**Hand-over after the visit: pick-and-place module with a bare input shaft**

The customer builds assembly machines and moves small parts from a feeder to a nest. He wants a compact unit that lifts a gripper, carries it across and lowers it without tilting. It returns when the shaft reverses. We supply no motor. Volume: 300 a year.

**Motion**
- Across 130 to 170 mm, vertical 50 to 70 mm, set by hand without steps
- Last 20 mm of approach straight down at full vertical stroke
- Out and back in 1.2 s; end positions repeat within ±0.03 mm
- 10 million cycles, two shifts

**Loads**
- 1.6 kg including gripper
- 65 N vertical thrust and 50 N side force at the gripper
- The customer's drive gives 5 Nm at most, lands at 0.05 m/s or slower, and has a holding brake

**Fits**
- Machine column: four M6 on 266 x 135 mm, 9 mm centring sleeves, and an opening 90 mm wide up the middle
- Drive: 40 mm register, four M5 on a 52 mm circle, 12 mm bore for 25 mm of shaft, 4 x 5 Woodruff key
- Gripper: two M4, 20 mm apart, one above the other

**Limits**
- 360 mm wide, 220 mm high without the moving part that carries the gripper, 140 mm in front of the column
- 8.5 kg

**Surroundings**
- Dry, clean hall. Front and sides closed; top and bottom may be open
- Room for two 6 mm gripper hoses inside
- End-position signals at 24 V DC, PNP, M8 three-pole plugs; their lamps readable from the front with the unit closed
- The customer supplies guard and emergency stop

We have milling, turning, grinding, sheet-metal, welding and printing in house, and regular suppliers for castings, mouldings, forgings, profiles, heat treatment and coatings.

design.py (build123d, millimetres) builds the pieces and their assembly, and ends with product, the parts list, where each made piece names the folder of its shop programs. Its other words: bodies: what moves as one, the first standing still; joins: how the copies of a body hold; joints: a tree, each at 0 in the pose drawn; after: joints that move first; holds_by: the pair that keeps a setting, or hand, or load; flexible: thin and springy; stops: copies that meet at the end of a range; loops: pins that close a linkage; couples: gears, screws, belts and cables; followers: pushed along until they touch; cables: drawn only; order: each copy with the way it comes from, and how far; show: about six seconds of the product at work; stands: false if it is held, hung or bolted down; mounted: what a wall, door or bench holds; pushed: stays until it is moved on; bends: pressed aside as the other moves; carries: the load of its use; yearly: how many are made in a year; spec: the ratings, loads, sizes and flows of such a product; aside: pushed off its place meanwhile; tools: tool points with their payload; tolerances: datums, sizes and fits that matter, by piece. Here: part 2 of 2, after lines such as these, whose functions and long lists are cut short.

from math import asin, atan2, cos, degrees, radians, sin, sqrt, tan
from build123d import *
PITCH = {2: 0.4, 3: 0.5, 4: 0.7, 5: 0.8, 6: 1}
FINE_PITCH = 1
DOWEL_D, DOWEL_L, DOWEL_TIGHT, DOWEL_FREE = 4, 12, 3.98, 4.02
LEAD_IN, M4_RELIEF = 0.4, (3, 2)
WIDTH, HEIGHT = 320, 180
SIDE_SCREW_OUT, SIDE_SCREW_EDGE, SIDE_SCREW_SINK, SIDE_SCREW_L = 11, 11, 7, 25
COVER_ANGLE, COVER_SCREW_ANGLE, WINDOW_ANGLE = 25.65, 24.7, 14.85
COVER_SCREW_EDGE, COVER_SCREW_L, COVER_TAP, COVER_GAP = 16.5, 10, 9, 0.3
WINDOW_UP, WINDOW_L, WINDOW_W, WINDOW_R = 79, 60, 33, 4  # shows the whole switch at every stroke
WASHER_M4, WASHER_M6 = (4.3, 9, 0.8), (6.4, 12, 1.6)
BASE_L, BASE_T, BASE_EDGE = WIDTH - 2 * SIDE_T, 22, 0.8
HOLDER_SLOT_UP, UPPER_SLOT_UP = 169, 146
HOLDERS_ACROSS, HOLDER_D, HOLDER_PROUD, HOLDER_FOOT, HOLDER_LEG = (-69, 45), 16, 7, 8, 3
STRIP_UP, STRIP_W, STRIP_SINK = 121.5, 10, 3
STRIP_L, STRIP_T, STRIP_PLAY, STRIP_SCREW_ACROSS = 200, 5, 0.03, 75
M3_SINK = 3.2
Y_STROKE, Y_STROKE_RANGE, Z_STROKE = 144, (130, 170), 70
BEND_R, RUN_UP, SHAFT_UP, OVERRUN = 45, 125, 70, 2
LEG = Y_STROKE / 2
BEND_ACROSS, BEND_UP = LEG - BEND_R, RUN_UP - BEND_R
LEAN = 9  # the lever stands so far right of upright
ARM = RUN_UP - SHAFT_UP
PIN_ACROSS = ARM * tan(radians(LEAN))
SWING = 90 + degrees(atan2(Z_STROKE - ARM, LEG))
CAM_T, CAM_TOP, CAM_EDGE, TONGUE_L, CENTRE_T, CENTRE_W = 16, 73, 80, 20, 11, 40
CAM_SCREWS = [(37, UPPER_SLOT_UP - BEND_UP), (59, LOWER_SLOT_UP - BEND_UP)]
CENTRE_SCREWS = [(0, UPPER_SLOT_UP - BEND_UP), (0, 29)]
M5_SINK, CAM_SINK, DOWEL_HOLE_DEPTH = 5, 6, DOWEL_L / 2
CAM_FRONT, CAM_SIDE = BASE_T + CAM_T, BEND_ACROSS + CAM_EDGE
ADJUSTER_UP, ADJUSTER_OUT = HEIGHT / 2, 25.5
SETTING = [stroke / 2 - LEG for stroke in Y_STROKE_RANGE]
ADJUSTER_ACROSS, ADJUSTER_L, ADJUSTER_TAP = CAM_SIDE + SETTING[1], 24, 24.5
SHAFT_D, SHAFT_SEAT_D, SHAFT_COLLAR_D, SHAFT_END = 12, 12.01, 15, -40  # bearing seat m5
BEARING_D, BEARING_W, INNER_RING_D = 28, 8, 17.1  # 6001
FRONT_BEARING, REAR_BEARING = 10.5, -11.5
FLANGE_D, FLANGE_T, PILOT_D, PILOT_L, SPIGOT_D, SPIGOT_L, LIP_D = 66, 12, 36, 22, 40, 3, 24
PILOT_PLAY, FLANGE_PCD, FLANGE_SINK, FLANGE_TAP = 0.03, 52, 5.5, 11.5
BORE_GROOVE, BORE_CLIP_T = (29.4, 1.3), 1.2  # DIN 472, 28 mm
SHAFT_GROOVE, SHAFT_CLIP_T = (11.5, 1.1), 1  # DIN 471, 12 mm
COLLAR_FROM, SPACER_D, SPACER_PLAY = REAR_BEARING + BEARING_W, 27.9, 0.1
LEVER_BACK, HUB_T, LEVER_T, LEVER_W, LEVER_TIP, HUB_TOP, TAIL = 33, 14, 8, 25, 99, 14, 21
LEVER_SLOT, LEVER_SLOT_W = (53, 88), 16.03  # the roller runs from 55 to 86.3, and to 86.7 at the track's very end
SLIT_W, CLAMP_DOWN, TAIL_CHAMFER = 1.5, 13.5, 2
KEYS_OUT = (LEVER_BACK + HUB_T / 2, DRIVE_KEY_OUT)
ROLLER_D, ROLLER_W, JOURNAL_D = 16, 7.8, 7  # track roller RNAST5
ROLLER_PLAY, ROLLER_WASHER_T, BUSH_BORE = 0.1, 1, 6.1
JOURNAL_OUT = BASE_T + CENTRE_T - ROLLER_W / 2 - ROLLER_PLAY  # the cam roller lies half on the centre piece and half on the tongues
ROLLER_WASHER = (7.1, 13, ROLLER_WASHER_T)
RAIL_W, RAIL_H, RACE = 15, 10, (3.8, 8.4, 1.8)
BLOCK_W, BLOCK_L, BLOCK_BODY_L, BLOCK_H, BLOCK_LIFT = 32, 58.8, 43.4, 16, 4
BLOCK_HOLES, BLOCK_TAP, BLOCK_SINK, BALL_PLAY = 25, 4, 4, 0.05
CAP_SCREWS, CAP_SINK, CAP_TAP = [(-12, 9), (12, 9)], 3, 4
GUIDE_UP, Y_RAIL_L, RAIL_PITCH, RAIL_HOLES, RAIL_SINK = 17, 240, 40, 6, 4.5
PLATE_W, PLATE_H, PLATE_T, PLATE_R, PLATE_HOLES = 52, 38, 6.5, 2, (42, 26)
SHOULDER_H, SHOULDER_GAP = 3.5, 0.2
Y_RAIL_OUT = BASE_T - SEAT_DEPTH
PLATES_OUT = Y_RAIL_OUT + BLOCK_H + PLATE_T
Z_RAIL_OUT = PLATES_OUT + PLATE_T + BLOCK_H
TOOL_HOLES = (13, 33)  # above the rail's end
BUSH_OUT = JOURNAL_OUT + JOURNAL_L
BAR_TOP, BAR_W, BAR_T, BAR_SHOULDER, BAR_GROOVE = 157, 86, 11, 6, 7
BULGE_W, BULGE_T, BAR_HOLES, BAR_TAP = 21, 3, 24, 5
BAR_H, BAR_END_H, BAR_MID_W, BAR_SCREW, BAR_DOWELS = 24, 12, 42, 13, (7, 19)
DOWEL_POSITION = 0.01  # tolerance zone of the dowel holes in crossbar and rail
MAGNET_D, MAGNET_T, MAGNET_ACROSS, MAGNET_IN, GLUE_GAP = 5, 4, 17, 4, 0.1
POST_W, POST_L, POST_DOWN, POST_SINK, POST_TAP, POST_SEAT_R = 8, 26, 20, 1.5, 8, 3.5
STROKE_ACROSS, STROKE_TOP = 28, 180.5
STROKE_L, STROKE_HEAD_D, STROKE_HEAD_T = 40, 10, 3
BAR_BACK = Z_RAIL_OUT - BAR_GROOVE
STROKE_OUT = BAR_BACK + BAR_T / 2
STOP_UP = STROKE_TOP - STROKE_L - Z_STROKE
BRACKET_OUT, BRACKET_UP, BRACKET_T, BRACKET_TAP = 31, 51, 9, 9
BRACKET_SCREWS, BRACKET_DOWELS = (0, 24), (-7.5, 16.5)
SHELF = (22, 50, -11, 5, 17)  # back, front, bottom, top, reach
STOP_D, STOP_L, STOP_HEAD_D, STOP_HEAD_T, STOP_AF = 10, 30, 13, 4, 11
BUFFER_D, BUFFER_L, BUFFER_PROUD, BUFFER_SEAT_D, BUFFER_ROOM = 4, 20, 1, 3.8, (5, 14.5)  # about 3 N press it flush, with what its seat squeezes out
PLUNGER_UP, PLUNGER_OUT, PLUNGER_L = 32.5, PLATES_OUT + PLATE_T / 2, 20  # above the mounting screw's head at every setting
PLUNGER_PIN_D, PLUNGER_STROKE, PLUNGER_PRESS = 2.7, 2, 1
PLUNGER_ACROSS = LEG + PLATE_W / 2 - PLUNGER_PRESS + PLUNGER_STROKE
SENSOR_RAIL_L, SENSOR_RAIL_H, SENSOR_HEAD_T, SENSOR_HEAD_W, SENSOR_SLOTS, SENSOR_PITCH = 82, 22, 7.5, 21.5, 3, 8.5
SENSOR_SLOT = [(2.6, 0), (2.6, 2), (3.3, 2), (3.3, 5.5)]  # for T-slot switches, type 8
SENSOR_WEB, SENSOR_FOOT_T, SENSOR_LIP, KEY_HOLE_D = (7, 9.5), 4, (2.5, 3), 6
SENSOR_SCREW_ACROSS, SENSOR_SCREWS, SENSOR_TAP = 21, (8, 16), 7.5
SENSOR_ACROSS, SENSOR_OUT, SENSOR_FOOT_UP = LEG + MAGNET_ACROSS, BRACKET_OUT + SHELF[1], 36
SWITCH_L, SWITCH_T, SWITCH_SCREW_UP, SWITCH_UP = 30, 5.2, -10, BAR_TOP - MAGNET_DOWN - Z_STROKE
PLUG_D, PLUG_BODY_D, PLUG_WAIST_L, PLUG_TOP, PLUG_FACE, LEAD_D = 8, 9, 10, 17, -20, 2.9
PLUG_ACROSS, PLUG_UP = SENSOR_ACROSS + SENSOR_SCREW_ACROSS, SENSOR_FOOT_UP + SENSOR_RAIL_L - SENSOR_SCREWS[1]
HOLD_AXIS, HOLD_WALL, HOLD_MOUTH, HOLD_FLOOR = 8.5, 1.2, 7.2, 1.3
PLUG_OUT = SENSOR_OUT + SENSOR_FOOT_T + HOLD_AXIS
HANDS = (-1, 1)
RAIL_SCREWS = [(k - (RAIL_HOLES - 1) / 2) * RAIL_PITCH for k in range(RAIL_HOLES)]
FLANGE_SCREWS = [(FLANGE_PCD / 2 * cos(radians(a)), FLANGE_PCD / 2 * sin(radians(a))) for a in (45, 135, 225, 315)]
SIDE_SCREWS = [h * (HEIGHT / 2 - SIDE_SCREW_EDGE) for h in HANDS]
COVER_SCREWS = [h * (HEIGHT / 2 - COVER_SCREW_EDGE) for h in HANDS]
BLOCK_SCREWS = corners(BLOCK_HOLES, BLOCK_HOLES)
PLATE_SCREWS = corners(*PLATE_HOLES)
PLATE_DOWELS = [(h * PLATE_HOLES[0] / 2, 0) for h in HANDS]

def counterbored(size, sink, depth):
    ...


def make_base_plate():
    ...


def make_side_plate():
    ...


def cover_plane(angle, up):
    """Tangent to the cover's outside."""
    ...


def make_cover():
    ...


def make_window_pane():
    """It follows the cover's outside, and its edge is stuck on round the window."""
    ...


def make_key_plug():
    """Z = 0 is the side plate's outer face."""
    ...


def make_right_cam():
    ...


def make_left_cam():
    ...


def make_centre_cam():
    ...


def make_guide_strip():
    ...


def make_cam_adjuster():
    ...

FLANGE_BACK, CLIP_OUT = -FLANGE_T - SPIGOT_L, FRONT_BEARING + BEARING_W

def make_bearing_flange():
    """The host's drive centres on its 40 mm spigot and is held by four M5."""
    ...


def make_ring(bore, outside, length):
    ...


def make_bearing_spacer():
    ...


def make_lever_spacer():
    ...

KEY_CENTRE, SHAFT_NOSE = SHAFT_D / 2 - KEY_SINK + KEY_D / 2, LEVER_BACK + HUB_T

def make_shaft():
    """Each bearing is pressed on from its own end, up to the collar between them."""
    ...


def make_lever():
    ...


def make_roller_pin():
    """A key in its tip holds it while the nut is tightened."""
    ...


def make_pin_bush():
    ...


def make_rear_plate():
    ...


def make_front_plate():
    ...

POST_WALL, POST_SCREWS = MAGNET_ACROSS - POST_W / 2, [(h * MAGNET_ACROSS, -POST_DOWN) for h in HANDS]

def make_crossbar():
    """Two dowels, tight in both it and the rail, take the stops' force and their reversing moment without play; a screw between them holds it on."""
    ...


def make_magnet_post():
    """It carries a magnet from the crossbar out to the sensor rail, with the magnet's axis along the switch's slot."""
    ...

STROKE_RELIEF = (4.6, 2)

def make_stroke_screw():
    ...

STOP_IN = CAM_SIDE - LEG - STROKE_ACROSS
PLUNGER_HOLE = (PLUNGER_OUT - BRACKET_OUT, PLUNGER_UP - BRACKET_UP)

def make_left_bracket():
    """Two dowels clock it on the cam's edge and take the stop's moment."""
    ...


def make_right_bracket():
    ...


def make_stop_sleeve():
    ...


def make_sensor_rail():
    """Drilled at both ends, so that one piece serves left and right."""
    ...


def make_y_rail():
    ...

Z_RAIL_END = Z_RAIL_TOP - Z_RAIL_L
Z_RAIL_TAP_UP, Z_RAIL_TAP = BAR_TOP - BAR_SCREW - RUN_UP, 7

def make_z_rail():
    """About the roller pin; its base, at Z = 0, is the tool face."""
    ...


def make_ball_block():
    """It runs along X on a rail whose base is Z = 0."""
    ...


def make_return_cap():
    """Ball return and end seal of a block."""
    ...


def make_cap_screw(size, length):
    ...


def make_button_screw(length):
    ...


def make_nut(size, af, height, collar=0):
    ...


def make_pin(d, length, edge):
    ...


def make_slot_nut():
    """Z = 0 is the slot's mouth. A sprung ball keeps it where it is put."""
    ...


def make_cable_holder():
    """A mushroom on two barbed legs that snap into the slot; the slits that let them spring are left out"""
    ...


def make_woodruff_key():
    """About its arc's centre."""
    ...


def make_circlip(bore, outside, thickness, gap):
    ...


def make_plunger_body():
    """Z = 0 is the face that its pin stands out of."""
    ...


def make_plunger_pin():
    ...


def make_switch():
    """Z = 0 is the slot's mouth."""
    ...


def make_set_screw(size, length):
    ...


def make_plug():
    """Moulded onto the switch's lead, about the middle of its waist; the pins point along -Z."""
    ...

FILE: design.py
def make_plug_clip():
    """Two jaws on a foot, with the screw between them."""
    outside = PLUG_D + 2 * HOLD_WALL
    with BuildPart() as part:
        with BuildSketch(Plane.XZ):
            Rectangle(outside - HOLD_WALL, HOLD_AXIS, align=(Align.CENTER, Align.MIN))
            with Locations((0, HOLD_AXIS)):
                Circle(outside / 2)
                Circle(PLUG_D / 2, mode=Mode.SUBTRACT)
                Rectangle(HOLD_MOUTH, outside, align=(Align.CENTER, Align.MIN), mode=Mode.SUBTRACT)
        extrude(amount=PLUG_WAIST_L / 2 - 0.2, both=True)
        with Locations((0, 0, HOLD_AXIS)):
            counterbored(3, HOLD_AXIS - HOLD_FLOOR, HOLD_AXIS)
    return part.part


# ---------------------------------------------------------------- placing

def point(across, up, out):
    return [out, across, up - Z_RAIL_END]


WALL = Plane((0, 0, -Z_RAIL_END), x_dir=(0, 1, 0), z_dir=(1, 0, 0)).location
BACKWARD, UPWARD = (0, 180, 0), (-90, 0, 0)


def at(across, up, out, turn=(0, 0, 0)):
    return WALL * Location((across, up, out), turn)


def outward(hand):
    return 0, hand * 90, 0


LEVER_AXIS = at(0, SHAFT_UP, 0, (0, 0, -LEAN))
Y_BLOCK = at(PIN_ACROSS, GUIDE_UP, Y_RAIL_OUT)
Z_BLOCK = at(PIN_ACROSS, GUIDE_UP, Z_RAIL_OUT, (0, 180, 90))
BRACKETS = [Location(point(h * CAM_SIDE, BRACKET_UP, BRACKET_OUT), (90, 0, 0)) for h in HANDS]
COVER_SEATS = [WALL * cover_plane(h * COVER_SCREW_ANGLE, HEIGHT / 2 + up).location for h in HANDS for up in COVER_SCREWS]
CAM_CLAMPS = [(h * (BEND_ACROSS + x), BEND_UP + y) for h in HANDS for x, y in CAM_SCREWS]
POSTS = [at(PIN_ACROSS + x, BAR_TOP + y, BAR_BACK + BAR_T - POST_SINK) for x, y in POST_SCREWS]
CAM_ROLLER_OUT = JOURNAL_OUT + ROLLER_PLAY
ROLLER_WASHER_OUT = CAM_ROLLER_OUT + ROLLER_W + ROLLER_PLAY
LEVER_ROLLER_OUT = ROLLER_WASHER_OUT + 2 * ROLLER_WASHER_T + ROLLER_PLAY

if __name__ == "__main__":
    side_plate, adjuster, stroke_screw, stop_sleeve, sensor_rail = make_side_plate(), make_cam_adjuster(), make_stroke_screw(), make_stop_sleeve(), make_sensor_rail()
    block, return_cap, slot_nut, holder, key = make_ball_block(), make_return_cap(), make_slot_nut(), make_cable_holder(), make_woodruff_key()
    m3x6, m3x10, m3x12 = (make_cap_screw(3, length) for length in (6, 10, 12))
    m4x12, m4x16 = make_cap_screw(4, 12), make_cap_screw(4, 16)
    m5x12, m5x16, m5x20 = (make_cap_screw(5, length) for length in (12, 16, 20))
    side_screw, cover_screw, cover_washer = make_cap_screw(6, SIDE_SCREW_L), make_button_screw(COVER_SCREW_L), make_ring(*WASHER_M4)
    outer_ring, inner_ring = make_ring(INNER_RING_D + 0.1, BEARING_D, BEARING_W), make_ring(SHAFT_D, INNER_RING_D, BEARING_W)
    roller, dowel, magnet = make_ring(JOURNAL_D + 0.02, ROLLER_D, ROLLER_W), make_pin(DOWEL_D, DOWEL_L, LEAD_IN), make_pin(MAGNET_D, MAGNET_T, 0.2)
    stroke_nut, stop_nut, plunger_nut = make_nut(6, 10, 5.2), make_nut(STOP_D, 16, 5), make_nut(6, 10, 3)
    buffer, plunger_body, plunger_pin, switch, plug = make_pin(BUFFER_D, BUFFER_L, 0.3), make_plunger_body(), make_plunger_pin(), make_switch(), make_plug()
    plug_clip, clip_nut, roller_washer = make_plug_clip(), make_nut(3, 5.5, 2.4, 1.6), make_ring(*ROLLER_WASHER)
    post, switch_screw, m2x8 = make_magnet_post(), make_set_screw(3, 5), make_cap_screw(2, 8)
    key_plug, window_pane = make_key_plug(), make_window_pane()
    assembly = Compound(children=[
        WALL * make_base_plate(),  # Base plate-1
        Location(point(-WIDTH / 2, HEIGHT / 2, 0)) * side_plate,  # Side plate-1
        Location(point(WIDTH / 2, HEIGHT / 2, 0), (180, 0, 0)) * side_plate,  # Side plate-2
        *[at(h * (WIDTH / 2 - SIDE_SCREW_SINK), HEIGHT / 2 + up, SIDE_SCREW_OUT, outward(h)) * side_screw for h in HANDS for up in SIDE_SCREWS],  # Side screw
        *[at(h * WIDTH / 2, ADJUSTER_UP, ADJUSTER_OUT, outward(h)) * key_plug for h in HANDS],  # Key plug
        WALL * make_cover(),  # Cover-1
        *[WALL * cover_plane(h * WINDOW_ANGLE, WINDOW_UP).location * window_pane for h in HANDS],  # Window pane
        *[seat * cover_washer for seat in COVER_SEATS],  # Cover washer
        *[seat * Pos(0, 0, WASHER_M4[2]) * cover_screw for seat in COVER_SEATS],  # Cover screw
        *[at(across, HOLDER_SLOT_UP, BASE_T) * holder for across in HOLDERS_ACROSS],  # Cable holder
        at(0, STRIP_UP, BASE_T - STRIP_SINK) * make_guide_strip(),  # Guide strip-1
        *[at(h * STRIP_SCREW_ACROSS, STRIP_UP, BASE_T - STRIP_SINK + STRIP_T - M3_SINK) * m3x6 for h in HANDS],  # Strip screw
        at(-BEND_ACROSS, BEND_UP, BASE_T) * make_left_cam(),  # Left cam-1
        at(BEND_ACROSS, BEND_UP, BASE_T) * make_right_cam(),  # Right cam-1
        at(0, BEND_UP, BASE_T) * make_centre_cam(),  # Centre cam-1
        *[at(across, up, BASE_T) * slot_nut for across, up in [*CAM_CLAMPS, (0, UPPER_SLOT_UP)]],  # Slot nut
        *[at(across, up, CAM_FRONT - CAM_SINK) * m5x16 for across, up in CAM_CLAMPS],  # Cam screw
        *[at(x, BEND_UP + y, BASE_T + CENTRE_T - M5_SINK) * m5x12 for x, y in CENTRE_SCREWS],  # Centre screw
        *[at(h * ADJUSTER_ACROSS, ADJUSTER_UP, ADJUSTER_OUT, outward(h)) * adjuster for h in HANDS],  # Cam adjuster
        at(0, SHAFT_UP, 0) * make_bearing_flange(),  # Bearing flange-1
        *[at(x, SHAFT_UP + y, FLANGE_SINK - FLANGE_T, BACKWARD) * m5x16 for x, y in FLANGE_SCREWS],  # Flange screw
        *[at(0, SHAFT_UP, out) * outer_ring for out in (FRONT_BEARING, REAR_BEARING)],  # Bearing outer ring
        *[at(0, SHAFT_UP, out) * inner_ring for out in (FRONT_BEARING, REAR_BEARING)],  # Bearing inner ring
        at(0, SHAFT_UP, COLLAR_FROM) * make_bearing_spacer(),  # Bearing spacer-1
        at(0, SHAFT_UP, CLIP_OUT + BORE_CLIP_T) * make_circlip(LIP_D, BORE_GROOVE[0], BORE_CLIP_T, 6),  # Bore circlip-1
        LEVER_AXIS * make_shaft(),  # Shaft-1
        LEVER_AXIS * Pos(0, 0, REAR_BEARING) * make_circlip(SHAFT_GROOVE[0], 15, SHAFT_CLIP_T, 2),  # Shaft circlip-1
        *[LEVER_AXIS * Pos(0, KEY_CENTRE, out) * key for out in KEYS_OUT],  # Woodruff key
        LEVER_AXIS * Pos(0, 0, CLIP_OUT) * make_lever_spacer(),  # Lever spacer-1
        LEVER_AXIS * Pos(0, 0, LEVER_BACK) * make_lever(),  # Lever-1
        LEVER_AXIS * Location((M5_SINK - LEVER_W / 2, -CLAMP_DOWN, LEVER_BACK + HUB_T / 2), outward(-1)) * m5x20,  # Clamp screw-1
        at(0, GUIDE_UP, Y_RAIL_OUT) * make_y_rail(),  # Y rail-1
        *[at(across, GUIDE_UP, Y_RAIL_OUT + RAIL_H - RAIL_SINK) * m3x12 for across in RAIL_SCREWS],  # Rail screw
        *[place * block for place in (Y_BLOCK, Z_BLOCK)],  # Ball block
        *[place * Rot(0, 0, turn) * return_cap for place in (Y_BLOCK, Z_BLOCK) for turn in (0, 180)],  # Return cap
        *[place * Location((h * (BLOCK_L / 2 - CAP_SINK), y, z), outward(h)) * m2x8 for place in (Y_BLOCK, Z_BLOCK) for h in HANDS for y, z in CAP_SCREWS],  # Return screw
        at(PIN_ACROSS, GUIDE_UP, PLATES_OUT) * make_rear_plate(),  # Rear plate-1
        at(PIN_ACROSS, GUIDE_UP, PLATES_OUT, BACKWARD) * make_front_plate(),  # Front plate-1
        *[at(PIN_ACROSS + x, GUIDE_UP + y, PLATES_OUT - BLOCK_SINK) * m3x6 for x, y in BLOCK_SCREWS],  # Block screw
        *[at(PIN_ACROSS + x, GUIDE_UP + y, PLATES_OUT + BLOCK_SINK, BACKWARD) * m3x6 for x, y in BLOCK_SCREWS],  # Block screw
        *[at(PIN_ACROSS + x, GUIDE_UP + y, PLATES_OUT + PLATE_T + SHOULDER_H) * m4x16 for x, y in PLATE_SCREWS],  # Plate screw
        *[at(PIN_ACROSS + x, GUIDE_UP + y, PLATES_OUT - DOWEL_L / 2) * dowel for x, y in PLATE_DOWELS],  # Dowel
        at(PIN_ACROSS, RUN_UP, Z_RAIL_OUT) * make_z_rail(),  # Z rail-1
        at(PIN_ACROSS, RUN_UP, JOURNAL_OUT) * make_roller_pin(),  # Roller pin-1
        at(PIN_ACROSS, RUN_UP, CAM_ROLLER_OUT) * roller,  # Cam roller-1
        *[at(PIN_ACROSS, RUN_UP, ROLLER_WASHER_OUT + k * ROLLER_WASHER_T) * roller_washer for k in range(2)],  # Roller washer
        at(PIN_ACROSS, RUN_UP, LEVER_ROLLER_OUT) * roller,  # Lever roller-1
        at(PIN_ACROSS, RUN_UP, BUSH_OUT) * make_pin_bush(),  # Pin bush-1
        at(PIN_ACROSS, RUN_UP, Z_RAIL_OUT) * make_ring(*WASHER_M6),  # Pin washer-1
        at(PIN_ACROSS, RUN_UP, Z_RAIL_OUT + WASHER_M6[2]) * make_nut(6, 10, 5.2, 1.8),  # Pin nut-1
        at(PIN_ACROSS, BAR_TOP, BAR_BACK) * make_crossbar(),  # Crossbar-1
        at(PIN_ACROSS, BAR_TOP - BAR_SCREW, BAR_BACK + BAR_T + BULGE_T) * m4x12,  # Crossbar screw-1
        *[place * post for place in POSTS],  # Magnet post
        *[place * Location((0, 0, POST_SINK - BAR_T), BACKWARD) * m4x16 for place in POSTS],  # Post screw
        *[place * Location((0, POST_W / 2 - MAGNET_T, POST_L - MAGNET_IN), UPWARD) * magnet for place in POSTS],  # Magnet
        *[at(PIN_ACROSS + h * STROKE_ACROSS, STROKE_TOP - STROKE_L, STROKE_OUT, UPWARD) * stroke_screw for h in HANDS],  # Stroke screw
        *[at(PIN_ACROSS + h * STROKE_ACROSS, BAR_TOP, STROKE_OUT, UPWARD) * stroke_nut for h in HANDS],  # Stroke nut
        BRACKETS[0] * make_left_bracket(),  # Left bracket-1
        BRACKETS[1] * make_right_bracket(),  # Right bracket-1
        *[at(h * (CAM_SIDE - DOWEL_HOLE_DEPTH), BRACKET_UP + up, BRACKET_OUT, outward(h)) * dowel for h in HANDS for up in BRACKET_DOWELS],  # Dowel
        *[at(PIN_ACROSS, BAR_TOP - down, Z_RAIL_OUT - DOWEL_HOLE_DEPTH) * dowel for down in BAR_DOWELS],  # Dowel
        *[at(h * (CAM_SIDE + BRACKET_T), BRACKET_UP + up, BRACKET_OUT, outward(h)) * m5x16 for h in HANDS for up in BRACKET_SCREWS],  # Bracket screw
        *[at(h * (LEG + STROKE_ACROSS), STOP_UP, STROKE_OUT, UPWARD) * stop_sleeve for h in HANDS],  # Stop sleeve
        *[at(h * (LEG + STROKE_ACROSS), BRACKET_UP + SHELF[3], STROKE_OUT, UPWARD) * stop_nut for h in HANDS],  # Stop nut
        *[at(h * (LEG + STROKE_ACROSS), STOP_UP + BUFFER_PROUD - BUFFER_L, STROKE_OUT, UPWARD) * buffer for h in HANDS],  # Buffer
        *[at(h * PLUNGER_ACROSS, PLUNGER_UP, PLUNGER_OUT, outward(h)) * plunger_body for h in HANDS],  # Pressure piece
        *[at(h * PLUNGER_ACROSS, PLUNGER_UP, PLUNGER_OUT, outward(h)) * plunger_pin for h in HANDS],  # Pressure pin
        *[at(h * CAM_SIDE, PLUNGER_UP, PLUNGER_OUT, outward(-h)) * plunger_nut for h in HANDS],  # Pressure nut
        *[at(h * SENSOR_ACROSS, SENSOR_FOOT_UP + SENSOR_RAIL_L / 2, SENSOR_OUT, (0, 0, 90 - h * 90)) * sensor_rail for h in HANDS],  # Sensor rail
        *[at(h * (SENSOR_ACROSS + SENSOR_SCREW_ACROSS), SENSOR_FOOT_UP + up, SENSOR_OUT + SENSOR_FOOT_T) * m3x10 for h in HANDS for up in SENSOR_SCREWS],  # Sensor screw
        *[at(h * SENSOR_ACROSS, SWITCH_UP, SENSOR_OUT + SENSOR_RAIL_H) * switch for h in HANDS],  # Proximity switch
        *[at(h * SENSOR_ACROSS, SWITCH_UP + SWITCH_SCREW_UP, SENSOR_OUT + SENSOR_RAIL_H - SENSOR_SLOT[-1][1] + 5) * switch_screw for h in HANDS],  # Switch screw
        *[at(h * PLUG_ACROSS, PLUG_UP, PLUG_OUT, UPWARD) * plug for h in HANDS],  # Sensor plug
        *[at(h * PLUG_ACROSS, PLUG_UP, SENSOR_OUT + SENSOR_FOOT_T) * plug_clip for h in HANDS],  # Plug clip
        *[at(h * PLUG_ACROSS, PLUG_UP, SENSOR_OUT + SENSOR_FOOT_T + HOLD_FLOOR) * m3x10 for h in HANDS],  # Clip screw
        *[at(h * PLUG_ACROSS, PLUG_UP, SENSOR_OUT, BACKWARD) * clip_nut for h in HANDS],  # Clip nut
    ])


def made(folder, material, finish, *threads):
    return {"folder": folder, "material": material, "finish": finish, **({"threads": list(threads)} if threads else {})}


def thread(male, d, start, end, pitch=None):
    return {"male": male, "d": d, "pitch": pitch or PITCH[d], "from": list(start), "to": list(end)}


def copies(name, *numbers):
    return [f"{name}-{n}" for n in numbers]


def put(way, travel, *names):
    return {"put": list(names), "from": way, "travel": travel}


FRONT, BACK, TOP, BELOW = [1, 0, 0], [-1, 0, 0], [0, 0, 1], [0, 0, -1]
SIDES = [(1, "Left", [0, -1, 0]), (2, "Right", [0, 1, 0])]
ANODISED, BLACKENED, STAINLESS, ZINC = "anodised aluminium", "blackened steel", "stainless steel", "zinc steel"
PROFILE_ALLOY, CAM_STEEL = "aluminium 6063-T6", "case-hardening steel 16MnCr5"
GUIDE = "miniature ball guide MGN15H, rail and long block, lightly preloaded"  # 58 N m at rest about each axis; the Z rail comes drilled to drawing
PLUNGER = "spring plunger M6 x 20 with pin, stainless, 2 mm stroke, 11 to 25 N"
ROLLER = {"bought": "needle track roller RNAST5, cylindrical, 7 x 16 x 7.8", "material": "bearing steel 100Cr6", "finish": "steel", "grams": 8.5}
Y_BLOCK_PARTS = ["Ball block-1", *copies("Return cap", 1, 2), *copies("Return screw", 1, 2, 3, 4)]
Z_BLOCK_PARTS = ["Ball block-2", *copies("Return cap", 3, 4), *copies("Return screw", 5, 6, 7, 8)]
PIN_POINT = point(PIN_ACROSS, RUN_UP, LEVER_ROLLER_OUT + ROLLER_W / 2)
TOOL_POINT = point(PIN_ACROSS, Z_RAIL_END + sum(TOOL_HOLES) / 2, Z_RAIL_OUT)
ALONG_LEVER = [0, sin(radians(LEAN)), cos(radians(LEAN))]
PIN_RADIUS = ARM / cos(radians(LEAN))
LEFT_END, RIGHT_END = -SWING - LEAN, SWING - LEAN


def pin_radius(angle):
    """How far the cam track lies from the shaft, with the lever at that angle from upright."""
    across, up, rise = abs(sin(radians(angle))), cos(radians(angle)), BEND_UP - SHAFT_UP
    if ARM * across <= BEND_ACROSS * up:
        return ARM / up
    if LEG * up <= rise * across:
        return LEG / across
    middle = BEND_ACROSS * across + rise * up
    return middle + sqrt(middle ** 2 + BEND_R ** 2 - BEND_ACROSS ** 2 - rise ** 2)


def swing(start, end, seconds):
    """The shaft speeds up and slows down, and the rollers run in and out along the lever."""
    count = round(abs(end - start) / 3)
    angles = [start + (end - start) * (1 - cos(radians(180 * k / count))) / 2 for k in range(1, count + 1)]
    return [{"move": {"shaft": a, "roller": pin_radius(a + LEAN) - PIN_RADIUS}, "seconds": seconds / count, "steady": True} for a in angles]


def lead(hand, cam):
    """From a switch up its slot, and over to the plug beside it. All of it moves with the cam."""
    out, reach = SENSOR_OUT + SENSOR_RAIL_H - 3.7, PLUG_ACROSS - SENSOR_ACROSS
    return {"d": LEAD_D, "finish": "grey plastic", "through": [
        [cam, point(hand * SENSOR_ACROSS, SWITCH_UP + SWITCH_L / 2, out), TOP],
        [cam, point(hand * SENSOR_ACROSS, PLUG_UP + PLUG_TOP + 2, out), TOP],
        [cam, point(hand * (SENSOR_ACROSS + reach / 2), PLUG_UP + PLUG_TOP + 2 + reach / 2, (out + PLUG_OUT) / 2), [PLUG_OUT - out, hand * reach, 0]],
        [cam, point(hand * PLUG_ACROSS, PLUG_UP + PLUG_TOP, PLUG_OUT), BELOW]]}


product = {
    "name": "Cam-guided pick-and-place module, size 25, bare shaft, with cover",
    "yearly": 300,
    "pieces": {
        "Base plate": made("base_plate", PROFILE_ALLOY, ANODISED),
        "Side plate": made("side_plate", PROFILE_ALLOY, ANODISED),
        "Cover": made("cover", "aluminium 5052-H32", ANODISED),
        "Guide strip": made("guide_strip", "steel C45", BLACKENED),
        "Left cam": made("left_cam", CAM_STEEL, BLACKENED, thread(False, 4, (-CAM_EDGE, ADJUSTER_UP - BEND_UP, ADJUSTER_OUT - BASE_T), (ADJUSTER_TAP - CAM_EDGE, ADJUSTER_UP - BEND_UP, ADJUSTER_OUT - BASE_T))),
        "Right cam": made("right_cam", CAM_STEEL, BLACKENED, thread(False, 4, (CAM_EDGE, ADJUSTER_UP - BEND_UP, ADJUSTER_OUT - BASE_T), (CAM_EDGE - ADJUSTER_TAP, ADJUSTER_UP - BEND_UP, ADJUSTER_OUT - BASE_T))),
        "Centre cam": made("centre_cam", CAM_STEEL, BLACKENED),
        "Cam adjuster": made("cam_adjuster", "stainless steel 420", STAINLESS, thread(True, 4, (0, 0, -M4_RELIEF[1]), (0, 0, -ADJUSTER_L))),
        "Bearing flange": made("bearing_flange", "aluminium 6061-T6", ANODISED),
        "Bearing spacer": made("bearing_spacer", "aluminium 6061-T6", "aluminium"),
        "Lever spacer": made("lever_spacer", "aluminium 6061-T6", "aluminium"),
        "Shaft": made("shaft", "alloy steel 42CrMo4", "steel"),
        "Lever": made("lever", CAM_STEEL, BLACKENED),
        "Rear plate": made("rear_plate", "alloy steel 42CrMo4", BLACKENED),
        "Front plate": made("front_plate", "alloy steel 42CrMo4", BLACKENED),
        "Roller pin": made("roller_pin", CAM_STEEL, "steel"),
        "Pin bush": made("pin_bush", "bearing steel 100Cr6", "steel"),
        "Crossbar": made("crossbar", "aluminium 6061-T6", ANODISED,
                         *[thread(False, 6, (h * STROKE_ACROSS, 0, BAR_T / 2), (h * STROKE_ACROSS, -BAR_END_H, BAR_T / 2)) for h in HANDS]),
        "Magnet post": made("magnet_post", "aluminium 6061-T6", "aluminium"),
        "Stroke screw": made("stroke_screw", "stainless steel 420", STAINLESS, thread(True, 6, (0, 0, STROKE_HEAD_T + STROKE_RELIEF[1]), (0, 0, STROKE_L))),
        **{f"{side} bracket": made(f"{side.lower()}_bracket", "aluminium 6061-T6", ANODISED,
                                   thread(False, STOP_D, *[(STROKE_OUT - BRACKET_OUT, up, way[1] * STOP_IN) for up in SHELF[2:4]], FINE_PITCH),
                                   thread(False, 6, (*PLUNGER_HOLE, 0), (*PLUNGER_HOLE, -way[1] * BRACKET_T))) for _, side, way in SIDES},
        "Stop sleeve": made("stop_sleeve", "stainless steel 420", STAINLESS, thread(True, STOP_D, (0, 0, -STOP_HEAD_T - 2), (0, 0, -STOP_L), FINE_PITCH)),
        "Sensor rail": made("sensor_rail", PROFILE_ALLOY, ANODISED),
        "Y rail": {"bought": GUIDE, "material": "steel", "finish": "steel", "grams": 254},
        "Z rail": {"bought": GUIDE, "material": "steel", "finish": "steel", "grams": 245, "threads": [thread(False, 4, (0, Z_RAIL_TAP_UP, 0), (0, Z_RAIL_TAP_UP, -Z_RAIL_TAP))]},
        "Ball block": {"bought": GUIDE, "material": "steel", "finish": "steel", "grams": 85, "threads": [
            *[thread(False, 3, (x, y, BLOCK_H), (x, y, BLOCK_H - BLOCK_TAP)) for x, y in BLOCK_SCREWS],
            *[thread(False, 2, (h * BLOCK_BODY_L / 2, y, z), (h * (BLOCK_BODY_L / 2 - CAP_TAP), y, z)) for h in HANDS for y, z in CAP_SCREWS]]},
        "Return screw": {"bought": GUIDE, "material": "steel", "finish": STAINLESS, "grams": 0.3, "threads": [thread(True, 2, (0, 0, 0), (0, 0, -8))]},
        "Return cap": {"bought": GUIDE, "material": "acetal (POM)", "finish": "black plastic", "grams": 3},
        "Bearing outer ring": {"bought": "BEARING 6001"},
        "Bearing inner ring": {"bought": "BEARING 6001"},
        "Cam roller": ROLLER,
        "Lever roller": ROLLER,
        "Roller washer": {"bought": "shim ring DIN 988 7 x 13 x 1, hardened", "material": "spring steel", "finish": "steel", "grams": 0.7},
        "Bore circlip": {"bought": "circlip DIN 472 28 x 1.2", "material": "spring steel", "finish": BLACKENED, "flexible": True, "grams": 1.8},
        "Shaft circlip": {"bought": "circlip DIN 471 12 x 1", "material": "spring steel", "finish": BLACKENED, "flexible": True, "grams": 0.5},
        "Woodruff key": {"bought": "Woodruff key DIN 6888 4 x 5", "material": "steel C45", "finish": "steel", "grams": 1.5},
        "Slot nut": {"bought": "slot nut M5 for T-slot 6, with sprung ball", "material": "steel", "finish": ZINC, "grams": 4, "threads": [thread(False, 5, (0, 0, -0.5), (0, 0, -6.2))]},
        "Cable holder": {"bought": "cable holder for T-slot 6, 16 mm head", "material": "PA6", "finish": "black plastic", "grams": 1},
        "Buffer": {"bought": "rubber buffer 4 x 20, NBR 50 Shore A", "material": "rubber NBR", "finish": "black rubber", "grams": 0.3},
        "Pressure piece": {"bought": PLUNGER, "material": "stainless steel 303", "finish": STAINLESS, "grams": 3, "threads": [thread(True, 6, (0, 0, 0), (0, 0, PLUNGER_L))]},
        "Pressure pin": {"bought": PLUNGER, "material": "stainless steel 420", "finish": STAINLESS, "grams": 0.3},
        "Proximity switch": {"bought": "magnetic proximity switch for T-slot 8, PNP, 24 V 100 mA, three-core lead", "material": "PA6", "finish": "black plastic", "grams": 3,
                             "threads": [thread(False, 3, (0, SWITCH_SCREW_UP, 0), (0, SWITCH_SCREW_UP, -SWITCH_T))]},
        "Switch screw": {"bought": "ISO4026 M3x5"},
        "Sensor plug": {"bought": "moulded plug M8 x 1 of the switch's lead, three poles, 30 V 3 A", "material": "TPU", "finish": "black plastic", "grams": 4},
        "Plug clip": {"bought": "screw-on clip for an 8 mm cable or plug", "material": "PA6", "finish": "black plastic", "grams": 0.5},
        "Clip screw": {"bought": "ISO4762 M3x10", "finish": ZINC},
        "Clip nut": {"bought": "ISO10511 M3"},
        "Magnet": {"bought": "MAGNET 5x4"},
        "Dowel": {"bought": "ISO2338 4x12"},
        "Side screw": {"bought": "ISO4762 M6x25", "finish": ZINC},
        "Cover screw": {"bought": "ISO7380 M4x10", "finish": ZINC},
        "Cover washer": {"bought": "NYLON M4", "finish": "black plastic"},
        "Window pane": {"bought": "clear pane 43 x 70 x 1 with a 5 mm self-adhesive edge, cut to drawing", "material": "polycarbonate", "finish": "clear plastic", "grams": 3.5},
        "Key plug": {"bought": "rubber plug for a 7.5 mm hole, 12 mm head", "material": "rubber NBR", "finish": "black rubber", "grams": 0.7},
        "Strip screw": {"bought": "ISO4762 M3x6", "finish": ZINC},
        "Cam screw": {"bought": "ISO4762 M5x16", "finish": ZINC},
        "Centre screw": {"bought": "ISO4762 M5x12", "finish": ZINC},
        "Flange screw": {"bought": "ISO4762 M5x16", "finish": ZINC},
        "Clamp screw": {"bought": "ISO4762 M5x20", "finish": ZINC},
        "Rail screw": {"bought": "ISO4762 M3x12", "finish": ZINC},
        "Block screw": {"bought": "ISO4762 M3x6", "finish": ZINC},
        "Plate screw": {"bought": "ISO4762 M4x16", "finish": ZINC},
        "Crossbar screw": {"bought": "ISO4762 M4x12", "finish": ZINC},
        "Post screw": {"bought": "ISO4762 M4x16", "finish": ZINC},
        "Bracket screw": {"bought": "ISO4762 M5x16", "finish": ZINC},
        "Sensor screw": {"bought": "ISO4762 M3x10", "finish": ZINC},
        "Pin washer": {"bought": "ISO7089 M6"},
        "Pin nut": {"bought": "ISO7040 M6"},
        "Stroke nut": {"bought": "ISO4032 M6"},
        "Stop nut": {"bought": "ISO4035 M10x1"},
        "Pressure nut": {"bought": "ISO4035 M6"},
    },
    "bodies": {
        "frame": ["Base plate-1"],
        "lever": ["Shaft-1", "Lever-1", "Lever spacer-1", "Clamp screw-1", "Shaft circlip-1", *copies("Woodruff key", 1, 2), *copies("Bearing inner ring", 1, 2)],
        "rollers": ["Lever roller-1", "Cam roller-1"],  # each spins by itself on the pin, on needles that aren't drawn
        "carriage": ["Rear plate-1", "Front plate-1", *Y_BLOCK_PARTS, *Z_BLOCK_PARTS, *copies("Block screw", *range(1, 9)), *copies("Plate screw", 1, 2, 3, 4), *copies("Dowel", 1, 2)],
        "slide": ["Z rail-1", "Roller pin-1", "Pin bush-1", "Pin washer-1", "Pin nut-1", "Crossbar-1", "Crossbar screw-1", *copies("Dowel", 7, 8),
                  *[f"{name}-{n}" for name in ("Roller washer", "Magnet post", "Post screw", "Magnet", "Stroke screw", "Stroke nut") for n in (1, 2)]],
        **{f"{side.lower()} cam": [f"{side} cam-1", f"{side} bracket-1", *copies("Dowel", 2 * n + 1, 2 * n + 2),
                                   *[f"{name}-{k}" for name in ("Cam screw", "Slot nut", "Bracket screw", "Sensor screw") for k in (2 * n - 1, 2 * n)],
                                   *[f"{name}-{n}" for name in ("Stop sleeve", "Stop nut", "Buffer", "Pressure piece", "Pressure nut", "Sensor rail",
                                                                "Proximity switch", "Switch screw", "Sensor plug", "Plug clip", "Clip screw", "Clip nut")]]
           for n, side, _ in SIDES},
        **{f"{side.lower()} adjuster": [f"Cam adjuster-{n}"] for n, side, _ in SIDES},
        **{f"{side.lower()} pressure pin": [f"Pressure pin-{n}"] for n, side, _ in SIDES},
    },
    # Threadlocker holds every screw of lever, carriage and slide; it is listed as no join
    # The bearings' outer rings slide into their H7 bore, and lie between lip, spacer and circlip.
    "joins": [
        *[[f"Bearing inner ring-{n}", "Shaft-1", "press"] for n in (1, 2)],
        ["Bore circlip-1", "Bearing flange-1", "snap"],
        ["Shaft circlip-1", "Shaft-1", "snap"],
        *[[f"Woodruff key-{n}", "Shaft-1", "press"] for n in (1, 2)],
        ["Lever-1", "Shaft-1", "clamp"],
        *[[f"Dowel-{n}", "Rear plate-1", "press"] for n in (1, 2)],
        *[[f"Dowel-{2 * n + k}", f"{side} cam-1", "press"] for n, side, _ in SIDES for k in (1, 2)],
        *[[f"Dowel-{n}", other, "press"] for n in (7, 8) for other in ("Z rail-1", "Crossbar-1")],
        *[[f"Magnet-{n}", f"Magnet post-{n}", "glue"] for n in (1, 2)],
        *[[f"Buffer-{n}", f"Stop sleeve-{n}", "press"] for n in (1, 2)],
        *[[f"Cable holder-{n}", "Base plate-1", "snap"] for n in (1, 2)],
        *[[f"Sensor plug-{n}", f"Plug clip-{n}", "snap"] for n in (1, 2)],
        *[[f"Window pane-{n}", "Cover-1", "glue"] for n in (1, 2)],
        *[[f"Key plug-{n}", f"Side plate-{n}", "press"] for n in (1, 2)],
    ],

    "joints": [
        # Its range is that of the strokes as set; over all settings it swings 171 to 206 degrees
        {"name": "shaft", "type": "hinge", "on": "frame", "moves": "lever", "at": point(0, SHAFT_UP, 0), "axis": BACK, "range": [LEFT_END, RIGHT_END], "holds_by": "load"},
        {"name": "roller", "type": "slide", "on": "lever", "moves": "rollers", "at": PIN_POINT, "axis": ALONG_LEVER, "range": [r - PIN_RADIUS for r in LEVER_SLOT]},
        {"name": "y slide", "type": "slide", "on": "frame", "moves": "carriage", "at": point(PIN_ACROSS, GUIDE_UP, Y_RAIL_OUT + RAIL_H / 2), "axis": [0, 1, 0],
         "range": [h * Y_STROKE_RANGE[1] / 2 - PIN_ACROSS for h in HANDS]},
        # The Z stroke is set from 70 down to 50 by each stroke screw (16.5) and stop sleeve (3.5); they are listed as locked by their nuts
        {"name": "z slide", "type": "slide", "on": "carriage", "moves": "slide", "at": point(PIN_ACROSS, GUIDE_UP, Z_RAIL_OUT - RAIL_H / 2), "axis": TOP,
         "range": [-Z_STROKE, 0], "after": {"y slide": LEG - PIN_ACROSS}},
        *[{"name": f"{side.lower()} cam", "type": "slide", "on": "frame", "moves": f"{side.lower()} cam", "at": point(way[1] * LEG, STRIP_UP, BASE_T), "axis": way,
           "range": SETTING, "holds_by": [f"{side} cam-1", "Base plate-1"]} for _, side, way in SIDES],
        *[{"name": f"{side.lower()} adjuster", "type": "hinge", "on": "frame", "moves": f"{side.lower()} adjuster", "axis": way,
           "at": point(way[1] * ADJUSTER_ACROSS, ADJUSTER_UP, ADJUSTER_OUT), "range": [-360 * shift / PITCH[4] for shift in SETTING[::-1]]} for _, side, way in SIDES],
        *[{"name": f"{side.lower()} pressure pin", "type": "slide", "on": f"{side.lower()} cam", "moves": f"{side.lower()} pressure pin",
           "at": point(way[1] * PLUNGER_ACROSS, PLUNGER_UP, PLUNGER_OUT), "axis": way, "range": [0, PLUNGER_STROKE]} for _, side, way in SIDES],
    ],
    "loops": [{"between": ["rollers", "slide"], "at": PIN_POINT, "axis": FRONT}],
    "couples": [{"follows": f"{side.lower()} cam", "drive": f"{side.lower()} adjuster", "ratio": -PITCH[4] / 360, "between": [f"{side} cam-1", f"Cam adjuster-{n}"]} for n, side, _ in SIDES],
    "followers": [
        {"joint": "roller", "between": ["Cam roller-1", "Centre cam-1", "Left cam-1", "Right cam-1"], "pushed": True},
        *[{"joint": f"{side.lower()} pressure pin", "between": [f"Pressure pin-{n}", "Front plate-1"], "toward": -1} for n, side, _ in SIDES],
    ],
    "stops": [
        {"joint": "z slide", "at": -Z_STROKE, "between": ["Stroke screw-2", "Stop sleeve-2"]},  # in the left leg, their mirror images meet
        *[{"joint": f"{side.lower()} cam", "at": end, "between": [f"{side} cam-1", other]}
          for n, side, _ in SIDES for end, other in zip(SETTING, ("Centre cam-1", f"Cam adjuster-{n}"))],
    ],
    "bends": [[f"Buffer-{n}", f"Stroke screw-{n}"] for n in (1, 2)],
    # The module is sold without a drive, and its buffers only quieten the stops. The host's servo turns the shaft and lands the slide at 0.05 m/s at most;
    # its brake holds the shaft when the power is off or the emergency stop is pressed.
    # 24 V DC, 2 x 100 mA at most, fused in the host, whose cables come in through the open bottom: Sensor plug-1 and -2
    # (pin 1 plus, 3 minus, 4 signal) each feed one proximity switch, and take its PNP output to an input of the host's controller.
    "cables": [lead(way[1], f"{side.lower()} cam") for _, side, way in SIDES],
    "tools": [{"on": "Z rail-1", "at": TOOL_POINT, "payload_kg": 1.6}],
    "order": [
        {"put": ["Base plate-1"]},
        {"group": "drive", "steps": [
            {"put": ["Shaft-1"]},
            put(FRONT, 40, "Bearing outer ring-1", "Bearing inner ring-1"),
            put(BACK, 55, "Bearing spacer-1"),
            put(BACK, 40, "Bearing outer ring-2", "Bearing inner ring-2"),
            put(BACK, 35, "Shaft circlip-1"),
            put(BACK, 70, "Bearing flange-1"),
            put(FRONT, 35, "Bore circlip-1"),
            put(FRONT, 35, "Lever spacer-1"),
            put(ALONG_LEVER, 10, *copies("Woodruff key", 1, 2))]},
        put(BACK, 55, "@drive"),
        put(BACK, 30, *copies("Flange screw", 1, 2, 3, 4)),
        put([0, -1, 0], 160, "Slot nut-5"),
        *[put(way, 100, *copies("Slot nut", 2 * n - 1, 2 * n)) for n, _, way in SIDES],
        put(FRONT, 15, *copies("Cable holder", 1, 2)),
        put(FRONT, 20, "Guide strip-1"),
        put(FRONT, 20, *copies("Strip screw", 1, 2)),
        put(FRONT, 30, "Y rail-1", *Y_BLOCK_PARTS),
        put(FRONT, 30, *copies("Rail screw", 1, 2, 5, 6)),
        {**put(FRONT, 30, *copies("Rail screw", 3, 4)), "aside": {name: [0, -2 * RAIL_PITCH, 0] for name in Y_BLOCK_PARTS}},
        put(FRONT, 30, "Centre cam-1"),
        put(FRONT, 30, *copies("Centre screw", 1, 2)),
        *[step for n, side, way in SIDES for step in (
            {"group": f"{side} cam", "steps": [{"put": [f"{side} cam-1"]}, put(way, 20, f"Cam adjuster-{n}", *copies("Dowel", 2 * n + 1, 2 * n + 2))]},
            put(FRONT, 35, f"@{side} cam"))],
        put(FRONT, 30, *copies("Cam screw", 1, 2, 3, 4)),
        {"group": "lever", "steps": [{"put": ["Lever-1"]}, put([0, -ALONG_LEVER[2], ALONG_LEVER[1]], 30, "Clamp screw-1")]},
        put(FRONT, 30, "@lever"),
        # The pin goes in by itself, in plain view, and ties the lever to the track. The slide then finds the pin first and the dowels after it.
        {"group": "pin", "steps": [
            {"put": ["Roller pin-1"]},
            *[put(FRONT, 50, name) for name in ("Cam roller-1", *copies("Roller washer", 1, 2), "Lever roller-1", "Pin bush-1")]]},
        put(FRONT, 30, "@pin"),
        # Each block is pushed against its plate's reference edge while its screws are tightened.
        {"group": "rear plate", "steps": [{"put": ["Rear plate-1"]}, put(FRONT, 15, *copies("Dowel", 1, 2))]},
        put(FRONT, 20, "@rear plate"),
        put(FRONT, 20, *copies("Block screw", 1, 2, 3, 4)),
        {"group": "slide", "steps": [
            {"put": ["Z rail-1", *Z_BLOCK_PARTS]},
            put(BACK, 20, "Front plate-1"),
            put(BACK, 20, *copies("Block screw", 5, 6, 7, 8)),
            put(FRONT, 15, *copies("Dowel", 7, 8)),
            {"group": "crossbar", "steps": [
                {"put": ["Crossbar-1"]},
                put(FRONT, 15, *copies("Magnet post", 1, 2)),
                put(BACK, 20, *copies("Post screw", 1, 2)),
                put(TOP, 10, *copies("Magnet", 1, 2)),
                put(BELOW, 45, *copies("Stroke screw", 1, 2)),
                put(TOP, 30, *copies("Stroke nut", 1, 2))]},
            put(FRONT, 20, "@crossbar"),
            put(FRONT, 20, "Crossbar screw-1")]},
        put(FRONT, 40, "@slide"),
        put(FRONT, 30, *copies("Plate screw", 1, 2, 3, 4)),
        put(FRONT, 15, "Pin washer-1"),
        put(FRONT, 15, "Pin nut-1"),
        *[step for n, side, way in SIDES for step in (
            {"group": f"{side} stop", "steps": [
                {"put": [f"Stop sleeve-{n}"]},
                put(TOP, 25, f"Buffer-{n}"),
                put(BELOW, 30, f"Stop nut-{n}"),
                put(BELOW, 30, f"{side} bracket-1"),
                put(way, 25, f"Pressure piece-{n}", f"Pressure pin-{n}"),
                put([0, -way[1], 0], 15, f"Pressure nut-{n}")]},
            put(way, 40, f"@{side} stop"),
            put(way, 25, *copies("Bracket screw", 2 * n - 1, 2 * n)))],
        *[step for n, side, _ in SIDES for step in (
            {"group": f"{side} sensor rail", "steps": [
                {"put": [f"Sensor rail-{n}"]},
                put(FRONT, 25, f"Plug clip-{n}"),
                put(FRONT, 25, f"Clip screw-{n}"),
                put(BACK, 10, f"Clip nut-{n}")]},
            put(FRONT, 20, f"@{side} sensor rail"))],
        put(FRONT, 20, *copies("Sensor screw", 1, 2, 3, 4)),
        put(TOP, 60, *copies("Proximity switch", 1, 2)),
        put(FRONT, 15, *copies("Switch screw", 1, 2)),
        put(FRONT, 20, *copies("Sensor plug", 1, 2)),
        *[step for n, _, way in SIDES for step in (put(way, 30, f"Side plate-{n}"), put(way, 35, *copies("Side screw", 2 * n - 1, 2 * n)), put(way, 15, f"Key plug-{n}"))],
        {"group": "cover", "steps": [{"put": ["Cover-1"]}, put(FRONT, 15, *copies("Window pane", 1, 2))]},
        put(FRONT, 50, "@cover"),
        *[put([cos(radians(COVER_SCREW_ANGLE)), way[1] * sin(radians(COVER_SCREW_ANGLE)), 0], 15, *copies(name, 2 * n - 1, 2 * n))
          for n, _, way in SIDES for name in ("Cover washer", "Cover screw")],
    ],
    "show": [*swing(0, LEFT_END, 1.2), *swing(LEFT_END, RIGHT_END, 2), *swing(RIGHT_END, LEFT_END, 2), *swing(LEFT_END, 0, 1.2)],
    "stands": False,
    "mounted": ["Base plate-1"],
    "carries": [{"on": ["Z rail-1"], "newtons": 16}],
    # The crossbar's two dowels are tight on both sides, so their holes are held close; the rail is ordered with its two ground to the same zone.
    "tolerances": {"Crossbar": {"features": [{"at": [0, -down, BAR_T], "size": "H7", "position": DOWEL_POSITION} for down in BAR_DOWELS]}},
    "spec": {
        "grams": 7560,
        "volts": 24,
        "mates": [["Bearing flange-1", "PCD 52"]],
        # Rated is the most that the host's drive may give. It yields 66 N as set, 73 N at the narrowest Y stroke and 57 N at the widest, before friction.
        "work": [{"drive": "shaft", "by": "motor", "out": "z slide", "travel": Z_STROKE, "newtons": 65, "rated": 5000}],
        "loads": [{"joint": "shaft", "newton_metres": 5}, {"on": "Z rail-1", "newtons": 50, "way": [0, 1, 0], "at": TOOL_POINT}],
    },
}
